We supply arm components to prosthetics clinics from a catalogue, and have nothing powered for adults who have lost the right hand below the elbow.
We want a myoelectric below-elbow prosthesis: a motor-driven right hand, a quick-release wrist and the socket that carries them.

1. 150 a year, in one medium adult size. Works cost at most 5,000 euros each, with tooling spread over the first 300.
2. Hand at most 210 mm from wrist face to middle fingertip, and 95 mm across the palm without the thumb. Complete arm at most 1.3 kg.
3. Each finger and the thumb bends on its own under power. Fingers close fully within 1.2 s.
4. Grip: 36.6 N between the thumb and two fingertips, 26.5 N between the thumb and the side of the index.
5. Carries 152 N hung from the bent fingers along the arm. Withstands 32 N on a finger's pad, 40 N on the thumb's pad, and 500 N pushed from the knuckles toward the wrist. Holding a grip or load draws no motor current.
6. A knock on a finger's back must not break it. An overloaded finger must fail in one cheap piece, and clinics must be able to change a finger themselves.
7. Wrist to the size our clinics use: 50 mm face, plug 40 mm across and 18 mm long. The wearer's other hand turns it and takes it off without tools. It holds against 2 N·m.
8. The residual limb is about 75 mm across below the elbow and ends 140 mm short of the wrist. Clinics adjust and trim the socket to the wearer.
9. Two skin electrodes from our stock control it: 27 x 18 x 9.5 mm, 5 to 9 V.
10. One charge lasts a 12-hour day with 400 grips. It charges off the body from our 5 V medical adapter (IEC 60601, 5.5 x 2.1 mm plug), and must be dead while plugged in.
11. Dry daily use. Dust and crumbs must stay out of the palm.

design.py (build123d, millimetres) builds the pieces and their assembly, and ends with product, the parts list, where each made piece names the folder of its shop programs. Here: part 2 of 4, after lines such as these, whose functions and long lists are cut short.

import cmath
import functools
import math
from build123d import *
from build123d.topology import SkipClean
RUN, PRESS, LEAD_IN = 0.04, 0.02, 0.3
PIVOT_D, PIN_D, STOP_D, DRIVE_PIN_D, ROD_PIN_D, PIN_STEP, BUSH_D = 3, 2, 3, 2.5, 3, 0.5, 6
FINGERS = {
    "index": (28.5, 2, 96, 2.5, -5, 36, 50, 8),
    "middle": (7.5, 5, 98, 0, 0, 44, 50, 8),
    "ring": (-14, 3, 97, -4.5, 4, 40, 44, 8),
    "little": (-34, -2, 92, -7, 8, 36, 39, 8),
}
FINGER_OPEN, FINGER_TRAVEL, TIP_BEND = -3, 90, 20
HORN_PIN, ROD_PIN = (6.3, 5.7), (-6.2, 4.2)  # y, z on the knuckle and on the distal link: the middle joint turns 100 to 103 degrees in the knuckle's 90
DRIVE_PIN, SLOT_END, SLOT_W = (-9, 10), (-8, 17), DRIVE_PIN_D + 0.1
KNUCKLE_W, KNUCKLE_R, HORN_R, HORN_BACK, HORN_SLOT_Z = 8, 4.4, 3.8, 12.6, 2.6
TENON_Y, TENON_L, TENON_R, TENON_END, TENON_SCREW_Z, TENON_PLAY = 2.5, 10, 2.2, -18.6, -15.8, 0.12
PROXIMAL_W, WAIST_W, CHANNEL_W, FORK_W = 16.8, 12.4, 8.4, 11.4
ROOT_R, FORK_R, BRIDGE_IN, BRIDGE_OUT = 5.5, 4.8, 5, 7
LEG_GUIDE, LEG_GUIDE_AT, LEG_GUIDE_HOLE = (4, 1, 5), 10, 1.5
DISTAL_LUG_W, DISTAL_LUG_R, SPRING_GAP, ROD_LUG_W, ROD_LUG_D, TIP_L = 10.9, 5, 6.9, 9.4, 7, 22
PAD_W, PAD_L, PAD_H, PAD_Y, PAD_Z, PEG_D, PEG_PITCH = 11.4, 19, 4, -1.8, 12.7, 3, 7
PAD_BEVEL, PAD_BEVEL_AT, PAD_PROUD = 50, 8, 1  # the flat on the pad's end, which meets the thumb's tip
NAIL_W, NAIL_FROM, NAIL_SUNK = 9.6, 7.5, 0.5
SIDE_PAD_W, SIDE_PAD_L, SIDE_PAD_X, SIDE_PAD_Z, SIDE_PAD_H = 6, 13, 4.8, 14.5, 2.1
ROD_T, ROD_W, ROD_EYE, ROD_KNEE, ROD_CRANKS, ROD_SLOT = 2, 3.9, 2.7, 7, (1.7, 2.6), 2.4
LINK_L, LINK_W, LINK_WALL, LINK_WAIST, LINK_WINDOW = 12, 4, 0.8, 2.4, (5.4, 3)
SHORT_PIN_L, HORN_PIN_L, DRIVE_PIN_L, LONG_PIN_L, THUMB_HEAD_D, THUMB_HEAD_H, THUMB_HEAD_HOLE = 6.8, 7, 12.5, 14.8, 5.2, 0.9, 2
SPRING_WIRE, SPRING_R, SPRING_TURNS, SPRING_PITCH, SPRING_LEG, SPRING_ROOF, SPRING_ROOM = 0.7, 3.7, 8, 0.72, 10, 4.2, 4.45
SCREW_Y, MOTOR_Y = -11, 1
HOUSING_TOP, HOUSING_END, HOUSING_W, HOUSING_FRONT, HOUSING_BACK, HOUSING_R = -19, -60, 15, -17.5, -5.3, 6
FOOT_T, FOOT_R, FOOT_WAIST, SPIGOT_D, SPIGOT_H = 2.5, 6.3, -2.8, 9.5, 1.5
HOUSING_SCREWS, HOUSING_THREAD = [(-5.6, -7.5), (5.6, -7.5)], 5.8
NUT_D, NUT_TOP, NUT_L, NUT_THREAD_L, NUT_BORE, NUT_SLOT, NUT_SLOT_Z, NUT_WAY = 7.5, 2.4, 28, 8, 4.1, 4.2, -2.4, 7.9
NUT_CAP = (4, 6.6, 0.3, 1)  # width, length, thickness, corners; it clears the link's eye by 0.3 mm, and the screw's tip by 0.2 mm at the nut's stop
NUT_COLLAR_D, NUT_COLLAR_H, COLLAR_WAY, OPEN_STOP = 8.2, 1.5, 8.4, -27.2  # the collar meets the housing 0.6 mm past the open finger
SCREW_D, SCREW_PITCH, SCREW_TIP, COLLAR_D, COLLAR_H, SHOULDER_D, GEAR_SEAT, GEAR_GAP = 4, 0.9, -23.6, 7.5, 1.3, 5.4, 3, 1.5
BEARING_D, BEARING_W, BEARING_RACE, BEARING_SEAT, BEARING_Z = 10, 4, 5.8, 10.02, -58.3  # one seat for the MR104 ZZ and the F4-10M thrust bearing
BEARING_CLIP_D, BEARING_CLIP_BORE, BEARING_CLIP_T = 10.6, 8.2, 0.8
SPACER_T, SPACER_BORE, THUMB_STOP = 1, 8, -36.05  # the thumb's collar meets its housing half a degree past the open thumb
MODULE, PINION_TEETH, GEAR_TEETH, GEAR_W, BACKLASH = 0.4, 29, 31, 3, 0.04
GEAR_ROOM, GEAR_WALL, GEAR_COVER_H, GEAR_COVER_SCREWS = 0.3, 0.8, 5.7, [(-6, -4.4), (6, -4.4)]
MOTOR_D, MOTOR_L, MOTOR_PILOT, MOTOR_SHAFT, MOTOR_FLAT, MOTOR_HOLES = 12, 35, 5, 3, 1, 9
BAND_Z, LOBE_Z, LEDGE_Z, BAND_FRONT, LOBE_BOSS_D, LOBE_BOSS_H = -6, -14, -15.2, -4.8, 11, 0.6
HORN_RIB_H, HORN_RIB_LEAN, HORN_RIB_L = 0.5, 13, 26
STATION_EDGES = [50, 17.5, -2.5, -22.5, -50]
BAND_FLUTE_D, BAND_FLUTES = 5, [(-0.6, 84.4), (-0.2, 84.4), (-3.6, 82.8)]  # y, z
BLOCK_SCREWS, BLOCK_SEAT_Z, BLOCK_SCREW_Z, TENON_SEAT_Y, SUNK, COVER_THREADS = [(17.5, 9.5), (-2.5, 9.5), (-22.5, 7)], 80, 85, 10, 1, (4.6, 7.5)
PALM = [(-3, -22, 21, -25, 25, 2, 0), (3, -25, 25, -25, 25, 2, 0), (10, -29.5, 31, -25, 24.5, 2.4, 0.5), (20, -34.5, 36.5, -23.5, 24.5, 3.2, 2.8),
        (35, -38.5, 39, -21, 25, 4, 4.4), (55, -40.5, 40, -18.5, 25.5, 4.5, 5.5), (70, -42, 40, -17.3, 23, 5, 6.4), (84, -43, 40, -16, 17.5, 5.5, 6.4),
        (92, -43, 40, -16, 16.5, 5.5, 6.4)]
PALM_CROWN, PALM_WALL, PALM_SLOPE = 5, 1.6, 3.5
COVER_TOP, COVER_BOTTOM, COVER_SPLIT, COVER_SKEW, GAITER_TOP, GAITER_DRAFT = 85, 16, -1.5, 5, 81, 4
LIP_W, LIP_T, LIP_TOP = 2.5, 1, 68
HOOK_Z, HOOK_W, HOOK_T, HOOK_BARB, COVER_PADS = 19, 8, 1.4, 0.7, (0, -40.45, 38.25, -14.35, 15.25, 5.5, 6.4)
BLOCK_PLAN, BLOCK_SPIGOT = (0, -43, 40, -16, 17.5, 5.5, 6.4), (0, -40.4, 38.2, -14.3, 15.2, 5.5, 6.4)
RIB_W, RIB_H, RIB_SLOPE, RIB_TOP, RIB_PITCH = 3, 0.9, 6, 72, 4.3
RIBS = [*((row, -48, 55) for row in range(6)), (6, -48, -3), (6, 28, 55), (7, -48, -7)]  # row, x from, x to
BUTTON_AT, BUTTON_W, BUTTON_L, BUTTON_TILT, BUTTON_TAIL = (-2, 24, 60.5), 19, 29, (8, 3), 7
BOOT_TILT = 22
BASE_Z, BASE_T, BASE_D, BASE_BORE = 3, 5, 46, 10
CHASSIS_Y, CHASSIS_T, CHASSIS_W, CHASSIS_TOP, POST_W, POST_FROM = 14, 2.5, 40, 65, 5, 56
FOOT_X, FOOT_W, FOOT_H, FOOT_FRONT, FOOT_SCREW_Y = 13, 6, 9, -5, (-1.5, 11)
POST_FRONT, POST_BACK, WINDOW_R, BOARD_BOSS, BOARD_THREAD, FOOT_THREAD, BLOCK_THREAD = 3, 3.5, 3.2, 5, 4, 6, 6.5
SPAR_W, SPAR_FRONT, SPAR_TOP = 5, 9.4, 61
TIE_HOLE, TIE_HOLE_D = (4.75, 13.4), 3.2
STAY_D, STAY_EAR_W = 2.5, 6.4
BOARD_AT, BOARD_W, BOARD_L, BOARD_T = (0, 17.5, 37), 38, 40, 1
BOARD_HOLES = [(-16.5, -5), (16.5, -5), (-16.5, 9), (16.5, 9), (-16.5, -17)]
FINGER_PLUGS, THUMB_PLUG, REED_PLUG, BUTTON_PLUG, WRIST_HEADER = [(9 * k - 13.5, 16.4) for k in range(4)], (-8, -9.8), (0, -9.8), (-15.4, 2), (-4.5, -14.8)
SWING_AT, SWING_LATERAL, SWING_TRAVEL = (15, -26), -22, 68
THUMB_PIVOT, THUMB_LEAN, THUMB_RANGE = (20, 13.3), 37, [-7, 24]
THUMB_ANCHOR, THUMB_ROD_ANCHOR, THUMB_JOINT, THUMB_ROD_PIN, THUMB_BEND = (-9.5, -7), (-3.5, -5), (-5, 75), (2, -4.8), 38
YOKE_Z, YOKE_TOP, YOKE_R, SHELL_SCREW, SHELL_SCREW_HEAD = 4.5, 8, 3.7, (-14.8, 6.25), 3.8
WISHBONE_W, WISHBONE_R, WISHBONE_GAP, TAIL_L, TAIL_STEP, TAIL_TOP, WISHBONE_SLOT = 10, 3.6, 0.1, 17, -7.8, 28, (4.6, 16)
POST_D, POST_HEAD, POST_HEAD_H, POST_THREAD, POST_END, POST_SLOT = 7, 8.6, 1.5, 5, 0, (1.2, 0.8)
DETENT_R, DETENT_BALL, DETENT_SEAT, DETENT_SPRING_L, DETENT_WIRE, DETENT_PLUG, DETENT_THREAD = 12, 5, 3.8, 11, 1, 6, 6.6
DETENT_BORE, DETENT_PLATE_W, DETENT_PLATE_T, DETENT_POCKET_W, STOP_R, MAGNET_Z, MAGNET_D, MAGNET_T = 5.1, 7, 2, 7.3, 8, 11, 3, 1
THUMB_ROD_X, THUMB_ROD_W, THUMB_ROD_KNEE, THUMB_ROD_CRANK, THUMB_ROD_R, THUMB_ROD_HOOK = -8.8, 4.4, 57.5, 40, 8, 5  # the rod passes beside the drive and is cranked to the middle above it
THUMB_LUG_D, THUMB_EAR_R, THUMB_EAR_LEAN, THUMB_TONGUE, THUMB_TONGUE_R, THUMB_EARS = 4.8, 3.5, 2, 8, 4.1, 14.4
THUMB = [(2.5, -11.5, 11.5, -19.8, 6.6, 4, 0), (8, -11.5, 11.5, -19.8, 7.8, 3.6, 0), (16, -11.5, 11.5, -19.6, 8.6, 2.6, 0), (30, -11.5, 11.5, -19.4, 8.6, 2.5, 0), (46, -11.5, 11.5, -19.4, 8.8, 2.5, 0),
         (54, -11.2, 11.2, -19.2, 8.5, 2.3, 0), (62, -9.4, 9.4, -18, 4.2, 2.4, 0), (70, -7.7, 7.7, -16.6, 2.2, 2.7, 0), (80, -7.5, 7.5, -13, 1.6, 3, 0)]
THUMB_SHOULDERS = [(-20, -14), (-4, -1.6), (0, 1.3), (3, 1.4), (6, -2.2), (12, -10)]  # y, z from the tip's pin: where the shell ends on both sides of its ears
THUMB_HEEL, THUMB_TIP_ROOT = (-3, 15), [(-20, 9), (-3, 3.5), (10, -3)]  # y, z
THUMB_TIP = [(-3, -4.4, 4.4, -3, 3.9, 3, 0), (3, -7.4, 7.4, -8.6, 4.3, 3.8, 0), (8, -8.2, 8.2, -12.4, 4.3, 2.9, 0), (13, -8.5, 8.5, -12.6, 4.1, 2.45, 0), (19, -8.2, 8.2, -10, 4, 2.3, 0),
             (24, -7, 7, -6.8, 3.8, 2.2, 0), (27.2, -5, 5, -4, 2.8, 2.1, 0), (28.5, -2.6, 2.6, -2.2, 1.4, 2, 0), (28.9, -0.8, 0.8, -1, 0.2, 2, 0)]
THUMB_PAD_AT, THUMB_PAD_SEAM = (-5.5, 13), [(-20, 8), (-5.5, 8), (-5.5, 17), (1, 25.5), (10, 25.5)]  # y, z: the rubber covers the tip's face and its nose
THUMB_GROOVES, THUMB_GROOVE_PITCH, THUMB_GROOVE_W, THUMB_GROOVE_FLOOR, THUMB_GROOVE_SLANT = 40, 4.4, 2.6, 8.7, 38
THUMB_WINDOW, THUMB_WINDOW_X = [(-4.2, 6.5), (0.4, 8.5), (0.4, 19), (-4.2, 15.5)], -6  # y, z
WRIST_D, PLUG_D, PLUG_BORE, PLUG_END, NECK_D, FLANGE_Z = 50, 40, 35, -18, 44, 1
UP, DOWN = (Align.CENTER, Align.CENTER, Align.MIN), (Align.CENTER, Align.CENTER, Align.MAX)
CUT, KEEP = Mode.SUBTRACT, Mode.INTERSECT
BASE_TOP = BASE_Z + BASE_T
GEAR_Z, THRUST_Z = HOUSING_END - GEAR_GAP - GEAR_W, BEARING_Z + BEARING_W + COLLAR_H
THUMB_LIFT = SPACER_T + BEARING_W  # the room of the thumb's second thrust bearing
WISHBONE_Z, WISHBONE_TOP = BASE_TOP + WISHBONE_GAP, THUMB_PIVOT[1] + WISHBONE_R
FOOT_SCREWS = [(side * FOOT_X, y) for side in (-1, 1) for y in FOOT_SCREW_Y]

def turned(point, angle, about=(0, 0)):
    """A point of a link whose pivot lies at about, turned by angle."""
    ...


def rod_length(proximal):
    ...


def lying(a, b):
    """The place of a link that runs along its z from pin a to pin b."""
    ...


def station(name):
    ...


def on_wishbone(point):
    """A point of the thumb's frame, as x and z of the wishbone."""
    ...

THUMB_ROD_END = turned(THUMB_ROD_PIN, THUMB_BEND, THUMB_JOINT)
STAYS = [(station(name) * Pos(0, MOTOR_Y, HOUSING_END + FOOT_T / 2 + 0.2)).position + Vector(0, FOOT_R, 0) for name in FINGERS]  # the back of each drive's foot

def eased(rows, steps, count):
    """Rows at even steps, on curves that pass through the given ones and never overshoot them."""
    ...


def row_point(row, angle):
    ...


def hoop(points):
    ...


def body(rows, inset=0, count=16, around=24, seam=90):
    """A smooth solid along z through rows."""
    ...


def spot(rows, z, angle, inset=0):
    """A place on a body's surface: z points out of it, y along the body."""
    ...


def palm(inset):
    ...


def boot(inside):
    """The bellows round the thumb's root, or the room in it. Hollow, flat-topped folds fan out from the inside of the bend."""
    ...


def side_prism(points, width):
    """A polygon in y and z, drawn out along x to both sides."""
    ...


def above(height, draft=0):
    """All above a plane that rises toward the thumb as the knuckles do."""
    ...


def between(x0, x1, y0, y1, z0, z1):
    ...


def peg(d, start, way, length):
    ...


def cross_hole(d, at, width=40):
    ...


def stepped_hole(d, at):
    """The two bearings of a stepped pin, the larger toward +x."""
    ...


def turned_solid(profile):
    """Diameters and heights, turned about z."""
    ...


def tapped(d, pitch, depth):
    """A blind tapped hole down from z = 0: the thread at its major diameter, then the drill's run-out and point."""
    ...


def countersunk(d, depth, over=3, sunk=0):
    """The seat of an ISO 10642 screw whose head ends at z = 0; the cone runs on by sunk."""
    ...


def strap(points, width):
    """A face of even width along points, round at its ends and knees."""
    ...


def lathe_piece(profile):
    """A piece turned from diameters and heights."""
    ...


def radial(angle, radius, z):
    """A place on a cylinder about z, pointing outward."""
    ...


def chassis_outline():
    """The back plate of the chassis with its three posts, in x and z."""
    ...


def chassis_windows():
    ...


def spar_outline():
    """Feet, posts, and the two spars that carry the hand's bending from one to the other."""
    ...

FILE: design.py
def make_chassis():
    back = CHASSIS_Y + CHASSIS_T
    with BuildPart() as chassis:
        with BuildSketch(Plane.XZ.offset(-back)):
            add(chassis_outline())
            add(chassis_windows(), mode=CUT)
        extrude(amount=CHASSIS_T)
        extrude(Plane.XZ.offset(-CHASSIS_Y) * spar_outline(), CHASSIS_Y - SPAR_FRONT, dir=(0, -1, 0))
        for side in (-1, 1):
            add(between(side * FOOT_X - FOOT_W / 2, side * FOOT_X + FOOT_W / 2, FOOT_FRONT, CHASSIS_Y, BASE_TOP, BASE_TOP + FOOT_H))
        for x, y in BLOCK_SCREWS:
            add(between(x - POST_W / 2, x + POST_W / 2, y - POST_FRONT, CHASSIS_Y, POST_FROM, BLOCK_SEAT_Z))
        # The posts' backs are cut down under the cover
        add(between(-40, 40, CHASSIS_Y - 1, 20, CHASSIS_TOP + POST_BACK, 90), mode=CUT)
        add(peg(TIE_HOLE_D, (0, *TIE_HOLE), (-1, 0, 0), 20), mode=CUT)  # for the tie of the thumb's lead
        # A set screw is run up to the foot of each drive and locked, so that a push on the palm goes straight into the chassis
        for stay in STAYS:
            add(peg(STAY_D, stay, (0, 1, 0), back), mode=CUT)
        for x, z in BOARD_HOLES:
            add(peg(BOARD_BOSS, (-x, back, BOARD_AT[2] + z), (0, 1, 0), BOARD_AT[1] - back))
            add(tapped(2, 0.4, BOARD_THREAD).moved(Pos(-x, BOARD_AT[1], BOARD_AT[2] + z) * Rot(-90, 0, 0)), mode=CUT)
        with Locations([Pos(x, y, BASE_TOP) * Rot(180, 0, 0) for x, y in FOOT_SCREWS]):
            add(tapped(3, 0.5, FOOT_THREAD), mode=CUT)
        with Locations([(x, y, BLOCK_SEAT_Z) for x, y in BLOCK_SCREWS]):
            add(tapped(2.5, 0.45, BLOCK_THREAD), mode=CUT)
    return chassis.part


def make_control_board():
    with BuildPart() as board:
        with BuildSketch():
            Rectangle(BOARD_W, BOARD_L)
            with Locations(BOARD_HOLES):
                Circle(1.1, mode=CUT)
            with Locations((WRIST_HEADER[0], WRIST_HEADER[1] - 1.34)):  # peg of the Nano-Fit header
                Circle(0.65, mode=CUT)
        extrude(amount=BOARD_T)
    return board.part


def plan_prism(row):
    return Solid.extrude(Face(hoop([row_point(row, 270 + 9 * k) + Vector(0, 0, 60) for k in range(40)])), (0, 0, 50))


def station_slab(name, y0, z0, z1):
    """One finger's share of the knuckle block, between two of its heights."""
    k = list(FINGERS).index(name)
    return between(-30, 30, y0, 40, z0, z1).moved(station(name)) & between(STATION_EDGES[k + 1], STATION_EDGES[k], -50, 50, 0, 150)


def horn_rib(name):
    """The half-round rib that carries a horn's line over the band and runs out on the cover."""
    rib = peg(KNUCKLE_W, (0, 0, 2), (0, 0, -1), HORN_RIB_L).moved(Pos(0, HORN_BACK - KNUCKLE_W / 2 + HORN_RIB_H, BAND_Z) * Rot(HORN_RIB_LEAN, 0, 0))
    return (rib - between(-10, 10, 0, 20, BAND_Z, 0)).moved(station(name))


COVER_SCREWS = [spot(PALM, 81.5, 33), spot(PALM, 78.5, 159)]


def block_casting(stock=0):
    """The knuckle block as it is cast, with stock on the drives' seats."""
    with BuildPart(mode=Mode.PRIVATE) as block:
        for name in FINGERS:
            add(station_slab(name, -40, HOUSING_TOP, LEDGE_Z) & plan_prism(BLOCK_SPIGOT))
            if stock:
                add(Solid.extrude(tower_outline().face(), (0, 0, -stock)).moved(station(name) * Pos(0, 0, HOUSING_TOP)) & plan_prism(BLOCK_SPIGOT))
            add(station_slab(name, BAND_FRONT, LEDGE_Z, BAND_Z) & plan_prism(BLOCK_SPIGOT))
            add(station_slab(name, BAND_FRONT, HOUSING_TOP, BAND_Z) & plan_prism(BLOCK_PLAN) & above(COVER_TOP))
            # Lobe and boss round the nut
            with BuildSketch(Plane(station(name) * Pos(0, BAND_FRONT + 1, LOBE_Z))) as lobe:
                Rectangle(HOUSING_W + 2, BAND_FRONT + 1 - HOUSING_FRONT, align=(Align.CENTER, Align.MAX))
                fillet(lobe.vertices().group_by(Axis.Y)[0], 6.5)
            extrude(amount=-2)
            with Locations(station(name) * Pos(0, SCREW_Y, LOBE_Z)):
                Cone(LOBE_BOSS_D / 2, LOBE_BOSS_D / 2 - LOBE_BOSS_H, LOBE_BOSS_H, align=UP)
            add(horn_rib(name) & above(COVER_TOP))
        # A flute in the band's face between each two fingers
        for x, (y, z) in zip(STATION_EDGES[1:], BAND_FLUTES):
            add(peg(BAND_FLUTE_D, (x, y, z), (0, 0, 1), 20), mode=CUT)
    return block.part


def mortise():
    with BuildSketch(mode=Mode.PRIVATE) as sketch:
        with Locations((0, TENON_Y - TENON_PLAY / 2)):
            RectangleRounded(KNUCKLE_W + TENON_PLAY, TENON_L + TENON_PLAY, TENON_R)
    return sketch.sketch


def post_seats():
    with BuildSketch(mode=Mode.PRIVATE) as sketch:
        with Locations([(x, y - POST_FRONT - 1.2) for x, y in BLOCK_SCREWS]):
            RectangleRounded(POST_W + 1, 20, 2.1, align=(Align.CENTER, Align.MIN))
    return sketch.sketch


def make_knuckle_block():
    with BuildPart() as block:
        add(block_casting())
        for name in FINGERS:
            seat = station(name) * Pos(0, 0, HOUSING_TOP)
            with BuildSketch(Plane(seat)):
                add(mortise())
                with Locations((0, SCREW_Y)):
                    Circle(NUT_WAY / 2)
            extrude(amount=15, mode=CUT)
            with Locations(seat * Pos(0, SCREW_Y, 0)):
                Cylinder(SPIGOT_D / 2, SPIGOT_H + 0.2, align=UP, mode=CUT)
            with Locations([station(name) * Pos(x, y, LOBE_Z) for x, y in HOUSING_SCREWS]):
                add(countersunk(2, 6, 0.05, SUNK - 0.1), mode=CUT)
            with Locations(station(name) * Pos(0, TENON_SEAT_Y, TENON_SCREW_Z) * Rot(-90, 0, 0)):
                add(countersunk(2, 4, 2, SUNK), mode=CUT)
        for x, y in BLOCK_SCREWS:
            add(peg(2.8, (x, y, 60), (0, 0, 1), 40), mode=CUT)
            add(peg(5, (x, y, BLOCK_SCREW_Z), (0, 0, 1), 10), mode=CUT)
        # Level seats for the chassis' posts
        with BuildSketch(Plane.XY.offset(BLOCK_SEAT_Z)):
            add(post_seats())
        extrude(amount=-12, mode=CUT)
        for seat, depth in zip(COVER_SCREWS, COVER_THREADS):
            with Locations(seat * Pos(0, 0, -1)):
                add(tapped(2, 0.4, depth), mode=CUT)
    return block.part


def cover_field(gap=0):
    """Where the cover lies, seen from the side."""
    return side_prism([(COVER_SPLIT - gap, 100), (COVER_SPLIT - gap, COVER_BOTTOM + 8), (COVER_SPLIT + 8, COVER_BOTTOM - gap), (40, COVER_BOTTOM - gap), (40, 100)], 120).moved(Rot(0, 0, COVER_SKEW))


BUTTON_SEAT = Pos(BUTTON_AT) * Rot(0, 0, BUTTON_TILT[1]) * Rot(BUTTON_TILT[0] - 90, 0, 0) * Rot(0, 0, 180)


def make_back_cover():
    with BuildPart() as cover:
        add(palm(0) & cover_field())
        for name in FINGERS:
            add(horn_rib(name))
        add(palm(PALM_WALL), mode=CUT)
        add(above(COVER_TOP - 0.1), mode=CUT)
        # Flat bed of the program button
        with BuildSketch(Plane(BUTTON_SEAT)):
            Ellipse(BUTTON_W / 2 + 1, BUTTON_L / 2 + 1)
        extrude(amount=-1.3)
        with BuildSketch(Plane(BUTTON_SEAT)):
            Ellipse(BUTTON_W / 2 + 0.2, BUTTON_L / 2 + 0.2)
        extrude(amount=3, mode=CUT)
        with Locations(BUTTON_SEAT * Pos(0, -BUTTON_TAIL, 0)):
            Cylinder(2.2, 8, mode=CUT)
        # Two hooks clip the lower end to the chassis; their backs slope at 40 degrees and let go under a pinch
        edge, leg = CHASSIS_W / 2, CHASSIS_W / 2 + 0.2
        hook = [(leg, 26), (leg, SPAR_FRONT + 0.2), (edge - HOOK_BARB, SPAR_FRONT - 0.9), (leg + 0.4, SPAR_FRONT - 3.2), (leg + HOOK_T, SPAR_FRONT - 3.2), (leg + HOOK_T, 26)]
        for side in (-1, 1):
            add(Solid.extrude(Face(Wire.make_polygon([(side * x, y, HOOK_Z) for x, y in hook])), (0, 0, HOOK_W)) & palm(PALM_WALL / 2))
        # Pads under the screws bear on the knuckle block
        for seat in COVER_SCREWS:
            add(peg(5, (0, 0, -1), (0, 0, -1), 3).moved(seat) - plan_prism(COVER_PADS))
        with Locations(COVER_SCREWS):
            add(countersunk(2, 4), mode=CUT)
    return cover.part


SWING = Pos(*SWING_AT, 0) * Rot(0, 0, SWING_LATERAL)
GAITER_FRAME = Rot(0, 0, COVER_SKEW) * Rot(0, BOOT_TILT, 0)  # x runs along the boot's folds
THUMB_FRAME = SWING * Pos(THUMB_PIVOT[0], 0, THUMB_PIVOT[1]) * Rot(0, 0, -90) * Rot(-THUMB_LEAN, 0, 0)


def wrist_room():
    """What the gaiter leaves free under the wrist face."""
    return turned_solid([(0, BASE_Z), (WRIST_D + 5, BASE_Z), (WRIST_D + 7, -12), (0, -12)])


@functools.cache
def gaiter_outside():
    """Palm, ribs and thumb boot as one solid, which ends on the wrist face."""
    with BuildPart(mode=Mode.PRIVATE) as ribs:
        with BuildSketch(Plane.XZ.offset(3).rotated((0, -RIB_SLOPE, 0))):
            for row, start, end in RIBS:
                with Locations(((start + end) / 2, RIB_TOP - row * RIB_PITCH)):
                    SlotOverall(end - start, RIB_W)
        extrude(amount=30)
        add(palm(-RIB_H), mode=KEEP)
    ribbed = palm(0) + ribs.part
    with SkipClean():
        return ribbed + boot(False) - wrist_room()


@functools.cache
def gaiter_room():
    """What the gaiter wraps: the palm's works and the thumb's root."""
    with SkipClean():
        return palm(PALM_WALL) + boot(True)


def gaiter_openings():
    return [cover_field(0.1), above(COVER_TOP - 0.2, GAITER_DRAFT), above(GAITER_TOP, GAITER_DRAFT) & between(-60, 60, -40, -9, 0, 120)]


def in_gaiter_frame(shape):
    return shape.transformed((0, 0, -COVER_SKEW)).transformed((0, -BOOT_TILT, 0))


def make_gaiter():
    """Rubber of 40 Shore A. The opposed thumb unfolds the boot, which then pulls it back with about 0.3 N m."""
    # A lip runs under the cover's edge
    root = (palm(PALM_WALL / 2) & (cover_field(LIP_W + 1) - cover_field(0.5) - above(LIP_TOP + 1))) - palm(PALM_WALL + LIP_T / 2)
    lip = (palm(PALM_WALL + 0.1) & (cover_field(LIP_W) - cover_field(-LIP_W) - above(LIP_TOP))) - palm(PALM_WALL + LIP_T)
    outside, hollows = gaiter_outside(), [*gaiter_openings(), gaiter_room()]
    with BuildPart() as gaiter, SkipClean():
        add(outside, clean=False)
        for hollow in hollows:
            add(hollow, clean=False, mode=CUT)
        for strip in (root, lip):
            add(strip, clean=False)
    return in_gaiter_frame(gaiter.part)


# ---------------------------------------------------------------- drive
def tower_outline():
    with BuildSketch(mode=Mode.PRIVATE) as sketch:
        with Locations((0, HOUSING_BACK)):
            Rectangle(HOUSING_W, HOUSING_BACK - HOUSING_FRONT, align=(Align.CENTER, Align.MAX))
        fillet(sketch.vertices().group_by(Axis.Y)[0], HOUSING_R)
    return sketch.sketch


def foot_outline():
    x, y = turned((FOOT_R, 0), 15, (0, MOTOR_Y))
    with BuildSketch(mode=Mode.PRIVATE) as sketch:
        with BuildLine():
            Polyline((-x, y), (-HOUSING_W / 2, FOOT_WAIST), (-HOUSING_W / 2, HOUSING_BACK), (HOUSING_W / 2, HOUSING_BACK), (HOUSING_W / 2, FOOT_WAIST), (x, y))
            ThreePointArc((x, y), (0, MOTOR_Y + FOOT_R), (-x, y))
        make_face()
        add(tower_outline())
    return sketch.sketch

def drive_housing(lift, stop, cover_screws):
    with BuildPart() as housing:
        extrude(tower_outline().moved(Pos(0, 0, HOUSING_END)), HOUSING_TOP - HOUSING_END, dir=(0, 0, 1))
        extrude(foot_outline().moved(Pos(0, 0, HOUSING_END)), FOOT_T, dir=(0, 0, 1))
        with Locations((0, SCREW_Y, HOUSING_TOP)):
            Cylinder((SPIGOT_D - RUN) / 2, SPIGOT_H, align=UP)
        chamfer(housing.edges().sort_by(Axis.Z)[-1], LEAD_IN)
        with Locations((0, SCREW_Y, HOUSING_END)):
            Cylinder(NUT_D / 2, 60, align=UP, mode=CUT)
            Cylinder(COLLAR_WAY / 2, stop - HOUSING_END, align=UP, mode=CUT)
            Cylinder(BEARING_SEAT / 2, THRUST_Z + lift + BEARING_W - HOUSING_END, align=UP, mode=CUT)
            Cone(BEARING_SEAT / 2 + LEAD_IN, BEARING_SEAT / 2, LEAD_IN, align=UP, mode=CUT)
        with Locations((0, SCREW_Y, BEARING_Z)):
            Cylinder(BEARING_CLIP_D / 2, BEARING_CLIP_T + 0.1, align=DOWN, mode=CUT)
        for x, y in cover_screws:
            add(peg(1.6, (x, y, HOUSING_END), (0, 0, 1), FOOT_T), mode=CUT)
        with Locations((0, MOTOR_Y, HOUSING_END)):
            Cylinder(MOTOR_PILOT / 2, FOOT_T, align=UP, mode=CUT)
            with GridLocations(MOTOR_HOLES, 0, 2, 1):
                Cylinder(0.9, FOOT_T, align=UP, mode=CUT)
        with Locations([(x, y, HOUSING_TOP) for x, y in HOUSING_SCREWS]):
            add(tapped(2, 0.4, HOUSING_THREAD), mode=CUT)
    return housing.part


def make_drive_housing():
    return drive_housing(0, OPEN_STOP, GEAR_COVER_SCREWS)


def make_thumb_drive_housing():
    return drive_housing(THUMB_LIFT, THUMB_STOP, [])


SCREW_THREAD_FROM = THRUST_Z + BEARING_W - 0.5


def screw_profile(lift):
    """lift: how far the collar stands off the radial bearing. Where it does, that bearing's ring is bonded, and a thrust washer passes freely over its seat."""
    stub, washer, journal = GEAR_SEAT + PRESS, SCREW_D + 0.012, SCREW_D + (-0.02 if lift else 0.006)
    collar, gear = THRUST_Z + lift, GEAR_Z + GEAR_W
    shoulder = collar - COLLAR_H
    if lift:
        back = [(COLLAR_D, shoulder), (washer, shoulder), (washer, shoulder - BEARING_W / 2), (journal, shoulder - BEARING_W / 2 - LEAD_IN)]
    else:
        back = [(COLLAR_D, shoulder + 0.3), (SHOULDER_D, shoulder + 0.3), (SHOULDER_D, shoulder), (journal, shoulder)]
    return [(0, SCREW_TIP), (SCREW_D - 1.2, SCREW_TIP), (SCREW_D, SCREW_TIP - 0.6), (SCREW_D, collar + BEARING_W / 2 + LEAD_IN), (washer, collar + BEARING_W / 2), (washer, collar),
            (COLLAR_D, collar), *back, (journal, gear + 0.15), (journal - 0.3, gear), (stub, gear), (stub, GEAR_Z + LEAD_IN), (stub - 2 * LEAD_IN, GEAR_Z), (0, GEAR_Z)]


def make_lead_screw():
    """Runs greased in bronze."""
    return lathe_piece(screw_profile(0))


def make_thumb_lead_screw():
    """The thumb doesn't fold under a knock, so this collar runs between two thrust bearings: 40 N on the thumb's back are 320 N of their 700.."""
    return lathe_piece(screw_profile(THUMB_LIFT))


def make_bearing_spacer():
    """Leads the thumb's push past the radial bearing's balls, through its floating outer ring to the clip.."""
    return tube(SPACER_BORE, BEARING_D - RUN, SPACER_T)


def nut_profile(length):
    d, collar = NUT_D - RUN, NUT_COLLAR_H - length
    return [(d - 2 * LEAD_IN, NUT_TOP), (d, NUT_TOP - LEAD_IN), (d, collar), (NUT_COLLAR_D, collar), (NUT_COLLAR_D, LEAD_IN - length), (NUT_COLLAR_D - 2 * LEAD_IN, -length)]


def drive_nut(length):
    """A plunger of plated bronze with a clevis, whose pin is its origin. Its collar stops it at both ends, with 5 mm of thread still engaged."""
    thread = NUT_THREAD_L - length
    with BuildPart() as nut:
        add(lathe_piece([(NUT_BORE, NUT_TOP), *nut_profile(length), (SCREW_D, -length), (SCREW_D, thread), (NUT_BORE, thread)]))
        with Locations((0, 0, NUT_SLOT_Z)):
            Box(NUT_SLOT, 10, 10, align=UP, mode=CUT)
        add(cross_hole(PIN_D, (0, 0)), mode=CUT)
    return nut.part


def make_drive_nut():
    return drive_nut(NUT_L)


def make_thumb_drive_nut():
    return drive_nut(NUT_L - THUMB_LIFT)


def make_nut_cap():
    """Keeps dust off a finger's screw. Glued at its two ends only: the slits of 0.05 mm at its sides let out the air that the screw displaces."""
    return rounded_box(*NUT_CAP)


def make_gear_cover():
    """Keeps the palm's rubber off a finger's gears, and their grease in.."""
    wheel, pinion = (MODULE * (teeth + 2) / 2 + GEAR_ROOM for teeth in (GEAR_TEETH, PINION_TEETH))
    front, back = wheel + GEAR_WALL, pinion + GEAR_WALL
    with BuildPart() as cover:
        with BuildSketch():
            with BuildLine():
                ThreePointArc((-front, SCREW_Y), (0, SCREW_Y - front), (front, SCREW_Y))
                ThreePointArc((back, MOTOR_Y), (0, MOTOR_Y + back), (-back, MOTOR_Y))
                for side in (-1, 1):
                    Line((side * front, SCREW_Y), (side * back, MOTOR_Y))
            make_face()
            with Locations(GEAR_COVER_SCREWS):
                Circle(1, mode=CUT)  # ISO 273 coarse
        extrude(amount=GEAR_COVER_H, dir=(0, 0, -1))
        for y, radius in ((SCREW_Y, wheel), (MOTOR_Y, pinion)):
            with Locations((0, y)):
                Cylinder(radius, GEAR_COVER_H - GEAR_WALL, align=DOWN, mode=CUT)
    return cover.part


def spur_gear(teeth, bore):
    """Involute teeth, 20 degrees; one tooth points along x."""
    # Each flank is an arc through three points of its involute
    pitch = MODULE * teeth / 2
    base, tip, root = pitch * math.cos(math.radians(20)), pitch + MODULE, pitch - 1.25 * MODULE
    involute = lambda r: math.tan(math.acos(base / r)) - math.acos(base / r)
    half = lambda r: math.degrees((math.pi * MODULE / 2 - BACKLASH) / (2 * pitch) + involute(pitch) - involute(max(r, base)))
    with BuildPart() as gear:
        with BuildSketch():
            with BuildLine():
                for k in range(teeth):
                    at = lambda r, side, tooth=k: turned((r, 0), 360 * tooth / teeth + side * half(r))
                    for side in (-1, 1):
                        Line(at(root, side), at(base, side))
                        ThreePointArc(at(base, side), at(pitch, side), at(tip, side))
                    Line(at(tip, -1), at(tip, 1))
                    Line(at(root, 1), at(root, -1, k + 1))
            make_face()
            Circle(bore / 2, mode=CUT)
        extrude(amount=GEAR_W, dir=(0, 0, 1))
    return gear.part


def make_screw_gear():
    return spur_gear(GEAR_TEETH, GEAR_SEAT)


def make_pinion():
    with BuildPart() as pinion:
        add(spur_gear(PINION_TEETH, MOTOR_SHAFT))
        with Locations((MOTOR_FLAT + 0.5, 0)):  # flat of the 3 mm D shaft
            Box(1, MOTOR_SHAFT, GEAR_W, align=UP)
    return pinion.part


def link_outline():
    with BuildSketch(mode=Mode.PRIVATE) as sketch:
        Rectangle(LINK_WAIST, LINK_L, align=(Align.CENTER, Align.MIN))
        for y, d in ((0, PIN_D), (LINK_L, DRIVE_PIN_D)):
            with Locations((0, y)):
                Circle(d / 2 + LINK_WALL)
        fillet([v for v in sketch.vertices() if abs(abs(v.X) - LINK_WAIST / 2) < 0.01], 2)
    return sketch.sketch


def link_window():
    width, half = LINK_WINDOW[1], (LINK_WINDOW[0] - LINK_WINDOW[1]) / 2
    return Plane.XZ * strap([(0, LINK_L / 2 - half), (0, LINK_L / 2 + half)], width)


def drive_link(window):
    """It passes on the nut's pull, and keeps the round nut from turning with its screw."""
    with BuildPart() as link:
        extrude(Plane.YZ * link_outline(), LINK_W / 2, both=True)
        for z, d in ((0, PIN_D), (LINK_L, DRIVE_PIN_D)):
            add(cross_hole(d, (0, z)), mode=CUT)
        if window:
            extrude(link_window(), LINK_WAIST, both=True, mode=CUT)
    return link.part


def make_fuse_link():
    """Two straight bars beside a window part when a finger is overloaded."""
    return drive_link(window=True)


def make_thumb_link():  # solid, for the thumb's stronger drive
    return drive_link(window=False)


# ---------------------------------------------------------------- pins
def pin_profile(d, length, band_from, band_to):
    """A hardened pin about z = 0 that runs in reamed holes of d; one band of it is pressed into the piece that holds it."""
    shank, band, half = d - RUN, d + PRESS, length / 2
    tail = [(band, half - 0.2), (band - 0.4, half)] if band_to >= half else [(band, band_to - 0.2), (shank, band_to), (shank, half - 0.2), (shank - 0.4, half)]
    return [(0, -half), (shank - 2 * LEAD_IN, -half), (shank, LEAD_IN - half), (shank, band_from), (band, band_from + 0.2), *tail, (0, half)]


def stepped_pin_profile(d, length):
    """A rod's pin: its band passes freely through the larger of its two bearings, and its shoulder stops on the rod."""
    journal, half = d + PIN_STEP - RUN, length / 2
    return pin_profile(d, length, -ROD_T / 2, length)[:5] + [(d + PRESS, ROD_T / 2), (journal, ROD_T / 2), (journal, half - 0.2), (journal - 0.4, half), (0, half)]


PINS = {
    "finger": pin_profile(PIVOT_D, PROXIMAL_W, FORK_W / 2 + 0.1, PROXIMAL_W),
    "short": pin_profile(PIN_D, SHORT_PIN_L, NUT_SLOT / 2, SHORT_PIN_L),
    "horn": stepped_pin_profile(PIN_D, HORN_PIN_L),
    "rod": stepped_pin_profile(ROD_PIN_D, ROD_LUG_W),
    "drive": pin_profile(DRIVE_PIN_D, DRIVE_PIN_L, -LINK_W / 2, LINK_W / 2),
    "anchor": pin_profile(DRIVE_PIN_D, WISHBONE_W, NUT_SLOT / 2, WISHBONE_W),
    "long": pin_profile(DRIVE_PIN_D, LONG_PIN_L, LONG_PIN_L / 2 - 2.8, LONG_PIN_L),
    "yoke": pin_profile(PIVOT_D, HOUSING_W, WISHBONE_W / 2 + 0.2, HOUSING_W),
    "thumb": pin_profile(PIVOT_D, THUMB_EARS, THUMB_TONGUE / 2 + 0.5, THUMB_EARS)[:-3] + [
        (PIVOT_D + PRESS, THUMB_EARS / 2), (THUMB_HEAD_D, THUMB_EARS / 2), (THUMB_HEAD_D, THUMB_EARS / 2 + THUMB_HEAD_H - LEAD_IN),
        (THUMB_HEAD_D - 2 * LEAD_IN, THUMB_EARS / 2 + THUMB_HEAD_H), (0, THUMB_EARS / 2 + THUMB_HEAD_H)],
}


def make_finger_pin():
    return lathe_piece(PINS["finger"])


def make_short_pin():
    return lathe_piece(PINS["short"])


def make_horn_pin():
    return lathe_piece(PINS["horn"])


def make_anchor_pin():
    return lathe_piece(PINS["anchor"])


def make_rod_pin():
    return lathe_piece(PINS["rod"])


def make_drive_pin():
    return lathe_piece(PINS["drive"])


def make_long_pin():
    return lathe_piece(PINS["long"])


def make_yoke_pin():
    return lathe_piece(PINS["yoke"])


def make_thumb_pin():
    top = THUMB_EARS / 2 + THUMB_HEAD_H
    with BuildPart() as pin:
        add(lathe_piece(PINS["thumb"]))
        add(turned_solid([(0, top), (THUMB_HEAD_HOLE, top), (THUMB_HEAD_HOLE, top - LEAD_IN), (0, top - LEAD_IN - 0.3 * THUMB_HEAD_HOLE)]), mode=CUT)
    return pin.part


# ---------------------------------------------------------------- fingers
def horn_slot():
    return between(-ROD_SLOT / 2, ROD_SLOT / 2, -10, 20, HORN_SLOT_Z, 40)


def knuckle_casting(stock=0):
    """The knuckle as it is cast, with stock on its tenon and shoulder."""
    with BuildPart(mode=Mode.PRIVATE) as knuckle:
        with BuildSketch(Plane.YZ):
            with BuildLine():
                crest = [turned((HORN_R, 0), a, HORN_PIN) for a in (15, 75, 135)]
                boss = [turned((KNUCKLE_R, 0), a) for a in (135, 160, 180)]
                Polyline(boss[2], (-KNUCKLE_R, BAND_Z - stock), (HORN_BACK + stock / 5, BAND_Z - stock), crest[0])
                ThreePointArc(*crest)
                Line(crest[2], boss[0])
                ThreePointArc(*boss)
            make_face()
        extrude(amount=KNUCKLE_W / 2, both=True)
        # The horn's back is half round
        with BuildSketch(Plane(lying((HORN_BACK, BAND_Z), crest[0])).offset(-5)):
            Rectangle(12, KNUCKLE_W + 0.2)
            with Locations((0, -KNUCKLE_W / 2 - 0.2)):
                Circle(KNUCKLE_W / 2 + 0.1, mode=CUT)
        extrude(amount=30, mode=CUT)
        with BuildSketch(Plane.XY.offset(BAND_Z - stock)):  # tenon
            with Locations((0, TENON_Y)):
                RectangleRounded(KNUCKLE_W + 2 * stock, TENON_L + 2 * stock, TENON_R + stock)
        extrude(amount=TENON_END - BAND_Z + stock)
        add(horn_slot(), mode=CUT)
    return knuckle.part


def make_knuckle():
    """Set into the block with one screw: with that and the drive pin out, a clinic changes the finger."""
    with BuildPart() as knuckle:
        add(knuckle_casting())
        add(cross_hole(PIVOT_D, (0, 0)), mode=CUT)
        add(stepped_hole(PIN_D, HORN_PIN), mode=CUT)
        add(peg(2, (0, -10, TENON_SCREW_Z), (0, 1, 0), 20), mode=CUT)
    return knuckle.part


def proximal_channel(length):
    """The room between the cheeks, open to the palm; the bridge closes its back."""
    narrow, wide = CHANNEL_W / 2, FORK_W / 2
    side = [(narrow, -20), (narrow, length - 15), (wide, length - 7.5), (wide, length + 20)]
    return Solid.extrude(Face(Wire.make_polygon([(x, -30, z) for x, z in side] + [(-x, -30, z) for x, z in side[::-1]])), (0, 60, 0))


def yield_slot(stock):
    return Solid.extrude((Plane.YZ.offset(-30) * strap([DRIVE_PIN, SLOT_END], SLOT_W - 2 * stock)).face(), (60, 0, 0))


def proximal_casting(length, stock=0):
    """The link as it is cast, with stock in the drive pin's slot."""
    wide, waist = PROXIMAL_W / 2, WAIST_W / 2
    with BuildPart(mode=Mode.PRIVATE) as link:
        # Waisted body with a round back
        for z, half in eased([(-7, wide), (3, wide), (14, waist + 0.3), (length - 16, waist), (length - 4, wide), (length + 6, wide)], [10, 11, length - 30, 12, 10], 14):
            with BuildSketch(Plane.XY.offset(z)) as section:
                with Locations((0, BRIDGE_OUT)):
                    Rectangle(2 * half, 22, align=(Align.CENTER, Align.MAX))
                fillet(section.vertices().group_by(Axis.Y)[-1], 4.2)
        loft()
        with BuildSketch(Plane.YZ):
            with BuildLine():
                root = [turned((ROOT_R, 0), a) for a in (180, 270, 355)]
                fork = [turned((FORK_R, 0), a, (0, length)) for a in (25, 100, 172)]
                cheek = [turned((3, 0), 150, SLOT_END), turned((3, 0), 172, SLOT_END), turned((3, 0), 172, DRIVE_PIN), turned((3, 0), 250, DRIVE_PIN)]
                ThreePointArc(*root)
                Polyline(root[2], (BRIDGE_OUT + 0.6, length / 2), (BRIDGE_OUT + 0.6, length - 5), fork[0])
                ThreePointArc(*fork)
                RadiusArc(fork[2], cheek[0], length - 10)
                RadiusArc(cheek[0], cheek[1], -3)
                Line(cheek[1], cheek[2])
                RadiusArc(cheek[2], cheek[3], -3)
                RadiusArc(cheek[3], (-ROOT_R, 2.6), 5)
                Line((-ROOT_R, 2.6), root[0])
            make_face()
        extrude(amount=12, both=True, mode=KEEP)
        bridge = between(-10, 10, BRIDGE_IN, 10, length / 2 - 2, length - 7) - peg(CHANNEL_W + 1, (0, 0, length / 2 - 4.2), (0, 1, 0), 12)
        add(proximal_channel(length) - bridge, mode=CUT)
        add(yield_slot(stock), mode=CUT)
        # A block under the bridge keeps the spring's leg to its side
        with Locations((0, BRIDGE_IN - LEG_GUIDE[1] / 2, length - LEG_GUIDE_AT)):
            Box(*LEG_GUIDE)
            Cylinder(LEG_GUIDE_HOLE / 2, LEG_GUIDE[1], rotation=(90, 0, 0), mode=CUT)
    return link.part


def proximal_link(length):
    with BuildPart() as link:
        add(proximal_casting(length))
        for z in (0, length):
            add(cross_hole(PIVOT_D, (0, z)), mode=CUT)
    return link.part


def make_short_proximal():
    return proximal_link(FINGERS["index"][5])


def make_ring_proximal():
    return proximal_link(FINGERS["ring"][5])


def make_middle_proximal():
    return proximal_link(FINGERS["middle"][5])


def tip_frame(length):
    return Pos(0, 0, length - TIP_L) * Rot(TIP_BEND, 0, 0)


def pad_seat(length):
    return tip_frame(length) * Pos(0, PAD_Y, PAD_Z) * Rot(90, 0, 0)


FINGERTIP = [(-4, -4.5, 4.5, -4, 4, 2.4, 0), (2, -6, 6, -5.6, 5.2, 2.6, 0), (9, -6.3, 6.3, -6.4, 4.9, 2.6, 0), (16, -6.2, 6.2, -6.4, 4.2, 2.5, 0), (20, -4.9, 4.9, -5.4, 3, 2.3, 0),
             (22.2, -2.8, 2.8, -3.6, 1.2, 2.1, 0), (22.8, -1, 1, -2.3, -0.4, 2, 0)]


SIDE_PAD_SEAT = Pos(SIDE_PAD_X, 0, SIDE_PAD_Z) * Rot(0, 90, 0)


def pad_bevel(under=0):
    """All beyond the flat on a finger pad's end."""
    return between(-10, 10, -12, 12, PAD_BEVEL_AT - under, 20).moved(Rot(-PAD_BEVEL, 0, 0))


@functools.cache
def fingertip():
    """The last phalanx, with a nail sunk in its back."""
    plain = body(FINGERTIP, count=14, around=16, seam=270)
    nail = Solid.extrude((Plane.XZ * strap([(0, NAIL_FROM + NAIL_W / 2), (0, 2 * TIP_L)], NAIL_W)).face(), (0, 10, 0))
    return plain - (nail - plain.moved(Pos(0, -NAIL_SUNK, 0)))


def distal_link(length):
    """Under the rated 32 N at the pad, bush and rod pin press on the nylon with under 15 MPa."""
    knee = length - TIP_L
    rows = [(6, -6.3, 6.3, -6.4, 6, 3.2, 0), (knee / 2 + 2, -6.5, 6.5, -6.4, 6.2, 2.7, 0), (knee - 1, -6.6, 6.6, -6.3, 6.2, 2.5, 0), (knee + 2, -5.7, 5.7, -5.6, 5.2, 2.4, 0), (knee + 4, -4, 4, -4.4, 2.6, 2.2, 0)]
    with BuildPart() as link:
        add(body(rows, count=10, around=16))
        add(fingertip().moved(tip_frame(length)))
        # Bed of the pad
        with BuildSketch(Plane(pad_seat(length))):
            with Locations((0, 5)):
                SlotOverall(PAD_L + 10.6, PAD_W + 4, rotation=90)
        extrude(amount=8, mode=CUT)
        with Locations(pad_seat(length)):
            with GridLocations(0, PEG_PITCH, 1, 2):
                Cylinder(PEG_D / 2, 4.4, mode=CUT)
        add(pad_bevel(PAD_PROUD).moved(pad_seat(length)), mode=CUT)
        add(side_prism([(0, 5.9), (-9, 9.6), (-9, 5.9)], 20), mode=CUT)
        # Lugs for the middle pin and the rod
        with BuildSketch(Plane.YZ):
            Circle(DISTAL_LUG_R)
            Rectangle(2 * DISTAL_LUG_R - 2.4, 8.5, align=(Align.CENTER, Align.MIN))
        extrude(amount=DISTAL_LUG_W / 2, both=True)
        # Room for the spring's coil and leg, and for the rod
        add(side_prism([(-7, -6), (7, -6), (7, SPRING_ROOM), (SPRING_ROOF, SPRING_ROOM), (SPRING_ROOF, SPRING_LEG + 2), (1, SPRING_LEG + 2), (1, 1.2), (-7, 1.2)], SPRING_GAP), mode=CUT)
        extrude(Plane.YZ * strap([ROD_PIN, (-2.8, 7.5)], ROD_LUG_D), ROD_LUG_W / 2, both=True)
        add(cross_hole(2 * SPRING_ROOM, (0, 0), SPRING_GAP), mode=CUT)
        add(side_prism([(-10, 0), (-2.6, 0), (-2.6, 7), (-4, 8.6), (-10, 12.5)], ROD_SLOT), mode=CUT)
        add(cross_hole(BUSH_D, (0, 0)), mode=CUT)
        add(stepped_hole(ROD_PIN_D, ROD_PIN), mode=CUT)
        # Bed of the pad on the thumb's side
        with BuildSketch(Plane(SIDE_PAD_SEAT)):
            SlotOverall(SIDE_PAD_L + 0.2, SIDE_PAD_W + 0.2)
        extrude(amount=4, mode=CUT)
        for side in (-1, 1):
            add(peg(4.4, (side * ROD_LUG_W / 2, *ROD_PIN), (side, 0, 0), 5), mode=CUT)
    return link.part


def make_long_distal():
    return distal_link(FINGERS["index"][6])


def make_ring_distal():
    return distal_link(FINGERS["ring"][6])


def make_little_distal():
    return distal_link(FINGERS["little"][6])


def make_finger_pad():
    with BuildPart() as pad:
        with BuildSketch():
            SlotOverall(PAD_L, PAD_W, rotation=90)
        extrude(amount=PAD_H)
        fillet(pad.edges().group_by(Axis.Z)[-1], PAD_H - 0.4)
        add(pad_bevel(), mode=CUT)
        with GridLocations(0, PEG_PITCH, 1, 2):
            Cylinder(PEG_D / 2, 2, align=DOWN)
    return pad.part


def side_pad(height):
    with BuildPart() as pad:
        with BuildSketch():
            SlotOverall(SIDE_PAD_L, SIDE_PAD_W)
        extrude(amount=height)
        fillet(pad.edges().group_by(Axis.Z)[-1], 1.2)
    return pad.part


def make_side_pad():
    return side_pad(SIDE_PAD_H)


def make_key_pad():
    """The index's side pad stands as high as its fork, so that a card lies flat under the thumb."""
    return side_pad(PROXIMAL_W / 2 + 0.2 - SIDE_PAD_X)


BUSH_PROFILE = [(BUSH_D - 2 * LEAD_IN, DISTAL_LUG_W / 2), (BUSH_D + 0.08, DISTAL_LUG_W / 2 - LEAD_IN), (BUSH_D + 0.08, -DISTAL_LUG_W / 2)]


def make_pivot_bush():
    """Pressed through both nylon lugs: the middle pin's bearing, and the spring's arbor.."""
    return lathe_piece([(PIVOT_D, DISTAL_LUG_W / 2), *BUSH_PROFILE, (PIVOT_D, -DISTAL_LUG_W / 2)])


def rod_outline(length):
    """A rod along y, cranked round the knuckle and the spring."""
    with BuildSketch(mode=Mode.PRIVATE) as sketch:
        add(strap([(0, 0), (ROD_CRANKS[0], ROD_KNEE), (-ROD_CRANKS[1], length - ROD_KNEE), (0, length)], ROD_W))
        with Locations((0, 0), (0, length)):
            Circle(ROD_EYE)
    return sketch.sketch


def coupling_rod(length):
    with BuildPart() as rod:
        extrude(Plane.YZ * rod_outline(length), ROD_T / 2, both=True)
        for z, d in ((0, PIN_D), (length, ROD_PIN_D)):
            add(cross_hole(d, (0, z)), mode=CUT)
    return rod.part


def make_short_rod():
    return coupling_rod(rod_length(FINGERS["index"][5]))


def make_ring_rod():
    return coupling_rod(rod_length(FINGERS["ring"][5]))


def make_middle_rod():
    return coupling_rod(rod_length(FINGERS["middle"][5]))


SPRING_WRAP, SPRING_SET, SPRING_PRELOAD = 360 * SPRING_TURNS + 6.5, -5.5, 88


def make_return_spring():
    """A torsion spring about z: the first leg comes up along y to the coil. It is wound by 76 degrees in the open finger, which it holds with 25 N mm
    at the knuckle, 2.5 times the longest finger's weight; wound by 178 degrees in the fist, it bears 1,200 MPa."""
    height = SPRING_PITCH * SPRING_WRAP / 360
    with BuildPart() as spring:
        with Locations((0, 0, height / 2)):
            Cylinder(SPRING_R + SPRING_WIRE / 2 + 0.05, height + SPRING_WIRE + 0.1)
            Cylinder(SPRING_R - SPRING_WIRE / 2 - 0.05, height + 1, mode=CUT)
        add(peg(SPRING_WIRE, (SPRING_R, 0, 0), (0, -1, 0), SPRING_LEG))
        add(peg(SPRING_WIRE, (SPRING_R, 0, height), (0, 1, 0), SPRING_LEG).moved(Rot(0, 0, SPRING_WRAP)))
    return spring.part


# ---------------------------------------------------------------- thumb
def wishbone_outline():
    """The wishbone from the side, in x and z."""
    x, z = THUMB_PIVOT
    with BuildSketch(mode=Mode.PRIVATE) as sketch:
        Polygon((-TAIL_L, WISHBONE_Z), (x + WISHBONE_R, WISHBONE_Z), (x + WISHBONE_R, WISHBONE_TOP), (TAIL_STEP, WISHBONE_TOP), (TAIL_STEP, TAIL_TOP), (-TAIL_L, TAIL_TOP), align=None)
        fillet(sketch.vertices().group_by(Axis.X)[-1], WISHBONE_R)
    return sketch.sketch


def wishbone_slot():
    with BuildSketch(mode=Mode.PRIVATE) as sketch:
        with Locations((sum(WISHBONE_SLOT) / 2, 0)):
            RectangleRounded(WISHBONE_SLOT[1] - WISHBONE_SLOT[0], NUT_SLOT, 1.6)
    return sketch.sketch


def make_wishbone():
    with BuildPart() as wishbone:
        extrude(Plane.XZ * wishbone_outline(), WISHBONE_W / 2, both=True)
        Cylinder(POST_D / 2, 60, mode=CUT)
        with BuildSketch():
            add(wishbone_slot())
        extrude(amount=30, mode=CUT)
        for (x, z), d in ((THUMB_PIVOT, PIVOT_D), (on_wishbone(THUMB_ANCHOR), DRIVE_PIN_D), (on_wishbone(THUMB_ROD_ANCHOR), DRIVE_PIN_D)):
            add(peg(d, (x, -10, z), (0, 1, 0), 20), mode=CUT)
        # Detent bore with its plug, and the magnet's pocket
        with Locations((-DETENT_R, 0, TAIL_TOP)):
            Cylinder(DETENT_BORE / 2, 60, mode=CUT)
            Cylinder(DETENT_PLUG / 2, DETENT_THREAD, align=DOWN, mode=CUT)
        add(peg(MAGNET_D + 0.1, (-TAIL_L, 0, MAGNET_Z), (1, 0, 0), MAGNET_T), mode=CUT)
    return wishbone.part


POST_TOP = WISHBONE_TOP + WISHBONE_GAP + POST_HEAD_H
POST_PROFILE = [(0, POST_END), (POST_THREAD - 1, POST_END), (POST_THREAD, POST_END + 0.5), (POST_THREAD, BASE_TOP - 1.2), (3.9, BASE_TOP - 1.2), (3.9, BASE_TOP), (POST_D - RUN, BASE_TOP),
                (POST_D - RUN, POST_TOP - POST_HEAD_H), (POST_HEAD, POST_TOP - POST_HEAD_H), (POST_HEAD, POST_TOP - LEAD_IN), (POST_HEAD - 2 * LEAD_IN, POST_TOP), (0, POST_TOP)]


def make_swing_post():
    with BuildPart() as post:
        add(lathe_piece(POST_PROFILE))
        with Locations((0, 0, POST_TOP)):
            Box(12, *POST_SLOT, align=DOWN, mode=CUT)
    return post.part


def yoke_outline():
    """The yoke from the side, in y and z."""
    with BuildSketch(mode=Mode.PRIVATE) as sketch:
        with BuildLine():
            Polyline((YOKE_R, 0), (YOKE_R, YOKE_TOP), (HOUSING_FRONT, YOKE_TOP), (HOUSING_FRONT, YOKE_Z), (-YOKE_R, YOKE_Z), (-YOKE_R, 0))
            ThreePointArc((-YOKE_R, 0), (0, -YOKE_R), (YOKE_R, 0))
        make_face()
        fillet(sketch.vertices().sort_by_distance((-YOKE_R, YOKE_Z, 0))[0], 2.1)
    return sketch.sketch


YOKE_GAP = WISHBONE_W + 0.2


def make_thumb_yoke():
    with BuildPart() as yoke:
        extrude(Plane.YZ * yoke_outline(), HOUSING_W / 2, both=True)
        with Locations((0, 0, YOKE_Z)):
            Box(YOKE_GAP, 20, 20, align=DOWN, mode=CUT)
        add(cross_hole(PIVOT_D, (0, 0)), mode=CUT)
        with Locations((0, SCREW_Y, YOKE_TOP)):
            CounterBoreHole(NUT_WAY / 2, SPIGOT_D / 2, SPIGOT_H + 0.2)
        with Locations([(x, y, YOKE_TOP) for x, y in HOUSING_SCREWS]):
            Hole(1.1)
        add(cross_hole(2, SHELL_SCREW), mode=CUT)
    return yoke.part


THUMB_DRIVE = Pos(0, 0, YOKE_TOP + HOUSING_TOP) * Rot(0, 180, 0)
THUMB_LEAD = (MOTOR_D / 2, MOTOR_Y + 0.8, YOKE_TOP + HOUSING_TOP - HOUSING_END - FOOT_T - MOTOR_L + 2)


CRANK_RUN = -THUMB_ROD_X / math.tan(math.radians(THUMB_ROD_CRANK))
THUMB_ROD_EYE = (THUMB_ROD_END[0] - THUMB_ROD_ANCHOR[0], THUMB_ROD_END[1] - THUMB_ROD_ANCHOR[1])


def cranked_strip(thickness):
    """The thumb's rod seen along y, in x and z from its lower eye."""
    with BuildSketch(mode=Mode.PRIVATE) as sketch:
        with BuildLine():
            FilletPolyline((THUMB_ROD_X, -10), (THUMB_ROD_X, THUMB_ROD_KNEE), (0, THUMB_ROD_KNEE + CRANK_RUN), (0, 100), radius=THUMB_ROD_R + ROD_T / 2)
            offset(amount=thickness / 2)
        make_face()
    return sketch.sketch

def make_thumb_shell():
    gears = YOKE_TOP + HOUSING_TOP - GEAR_Z
    y, z = THUMB_JOINT
    with BuildPart() as shell:
        add(body(THUMB, count=24))
        # Two ears carry the tip
        with BuildSketch(Plane.YZ):
            Polygon(*((y + u, z + v) for u, v in THUMB_SHOULDERS), (20, 100), (-30, 100), align=None)
            add(strap([THUMB_JOINT, (y - THUMB_EAR_LEAN, z - 10)], 2 * THUMB_EAR_R), mode=CUT)
        extrude(amount=15, both=True, mode=CUT)
        add(cross_hole(2 * math.hypot(*THUMB_ROD_PIN) + THUMB_LUG_D + 0.8, THUMB_JOINT, THUMB_TONGUE + 0.5), mode=CUT)
        add(cross_hole(PIVOT_D - RUN, THUMB_JOINT), mode=CUT)
        for side in (-1, 1):
            add(peg(THUMB_HEAD_D + 0.6, (side * THUMB_EARS / 2, y, z), (side, 0, 0), 3), mode=CUT)
        add(peg(PIN_D + PIN_STEP + 0.4, (0, *THUMB_ROD_END), (1, 0, 0), 15), mode=CUT)  # way in for the rod's pin
        # Pocket for yoke, drive and gears
        with BuildSketch():
            add(foot_outline())
            offset(amount=0.2)
            with Locations((0, SCREW_Y)):
                Circle(MODULE * (GEAR_TEETH + 2) / 2 + 0.45)
        extrude(amount=gears + 0.7, mode=CUT)
        add(between(-HOUSING_W / 2 - 0.25, HOUSING_W / 2 + 0.25, HOUSING_FRONT - 0.2, YOKE_R + 0.2, 0, YOKE_TOP), mode=CUT)
        # Under the boot the back is cut away, so that the rubber lies close
        add(side_prism([(THUMB_HEEL[0], 0), (15, 0), (15, THUMB_HEEL[1]), (YOKE_R, THUMB_HEEL[1])], 30), mode=CUT)
        # Way of the rod and of the motor's lead
        flank, knee = THUMB_ROD_X - ROD_T / 2 - 0.3, THUMB_ROD_ANCHOR[1] + THUMB_ROD_KNEE + 2.2
        front, back = (THUMB_ROD_ANCHOR[0] + side * (THUMB_ROD_W / 2 + 0.5) for side in (-1, 1))
        way = Face(Wire.make_polygon([(u, -20, v) for u, v in ((flank, 0), (flank, knee), (-ROD_T, knee + CRANK_RUN), (-ROD_T, z), (ROD_T, z), (ROD_T, 0))]))
        add(Solid.extrude(way, (0, 40, 0)) & side_prism([(front - 1.6, 0), (back + 0.5, 0), (back + 0.5, z), (front, z)], 30), mode=CUT)
        hook = THUMB_ROD_END[0] + THUMB_ROD_W / 2 + 0.25
        add(side_prism([(front, 0), (hook, 0), (hook, z - 10), (10, z - 10), (10, z), (front, z)], 2 * ROD_T), mode=CUT)
        add(between(4, 15, THUMB_LEAD[1] - 3, THUMB_LEAD[1] + 2.4, 0, THUMB_LEAD[2] + 2.4), mode=CUT)
        # The heads of two cap screws, tight on the yoke, stand as dowels in these holes
        add(cross_hole(SHELL_SCREW_HEAD, SHELL_SCREW), mode=CUT)
        # Four grooves across each edge of the back
        for angle in (THUMB_GROOVE_SLANT, 180 - THUMB_GROOVE_SLANT):
            with Locations([radial(angle, THUMB_GROOVE_FLOOR, THUMB_GROOVES + k * THUMB_GROOVE_PITCH) for k in range(4)]):
                Box(THUMB_GROOVE_W, 30, 5, align=UP, mode=CUT)
    return shell.part


THUMB_PAD_SEAT = Pos(0, *THUMB_PAD_AT) * Rot(90, 0, 0)


def thumb_pad_field():
    return side_prism([*THUMB_PAD_SEAM, (10, 40), (-20, 40)], 30)


def make_thumb_tip():
    with BuildPart() as tip:
        add(body(THUMB_TIP, count=28))
        add(thumb_pad_field(), mode=CUT)
        # Window in the flank
        with BuildSketch(Plane.YZ.offset(THUMB_WINDOW_X)) as window:
            Polygon(*THUMB_WINDOW, align=None)
            fillet(window.vertices(), 1.2)
        extrude(amount=-5, mode=CUT)
        with Locations(THUMB_PAD_SEAT):
            Cylinder(PEG_D, 6.4, mode=CUT)
        # The root is cut back to a tongue, whose heel is forked round the rod
        add(side_prism([*THUMB_TIP_ROOT, (10, -10), (-20, -10)], 30), mode=CUT)
        add(cross_hole(2 * THUMB_EAR_R + 0.7, (0, 0)), mode=CUT)
        with BuildSketch(Plane.YZ):
            Circle(THUMB_TONGUE_R)
            add(strap([THUMB_ROD_PIN, (THUMB_TONGUE_R - THUMB_LUG_D / 2 - 0.1, 0)], THUMB_LUG_D))
        extrude(amount=THUMB_TONGUE / 2, both=True)
        add(side_prism([(-6, -2.3), (-0.5, -2.3), (6, -1.2), (6, -10), (-6, -10)], ROD_SLOT), mode=CUT)
        add(cross_hole(PIVOT_D, (0, 0)), mode=CUT)
        add(stepped_hole(PIN_D, THUMB_ROD_PIN), mode=CUT)
    return tip.part


def make_thumb_pad():
    """Its face presses the key grip. Its round nose lies between the index and middle pads in the tripod."""
    with BuildPart() as pad:
        add(body(THUMB_TIP, count=28))
        add(thumb_pad_field(), mode=KEEP)
        with Locations(THUMB_PAD_SEAT):
            Cylinder(PEG_D, 3, align=DOWN)
    return pad.part


def thumb_rod_outline(extra=0):
    """A rod along y, hooked back to its upper eye; extra: what the crank takes up of the flat."""
    y, z = THUMB_ROD_EYE
    return strap([(0, 0), (0, z + extra - THUMB_ROD_HOOK), (y, z + extra)], THUMB_ROD_W)


def make_thumb_rod():
    """Hard-rolled strip. The rated 40 N on the pad push it with 125 N, and its first bend then bears 380 MPa, under half its yield.."""
    with BuildPart() as rod:
        extrude(Plane.YZ * thumb_rod_outline(), 15, both=True)
        extrude(Plane.XZ * cranked_strip(ROD_T), 15, both=True, mode=KEEP)
        for point, d in (((0, 0), DRIVE_PIN_D), (THUMB_ROD_EYE, PIN_D)):
            add(cross_hole(d, point), mode=CUT)
    return rod.part


def make_detent_spring():
    return lathe_piece([(DETENT_BALL - 2 * DETENT_WIRE, 0), (DETENT_BALL, 0), (DETENT_BALL, DETENT_SPRING_L), (DETENT_BALL - 2 * DETENT_WIRE, DETENT_SPRING_L)])
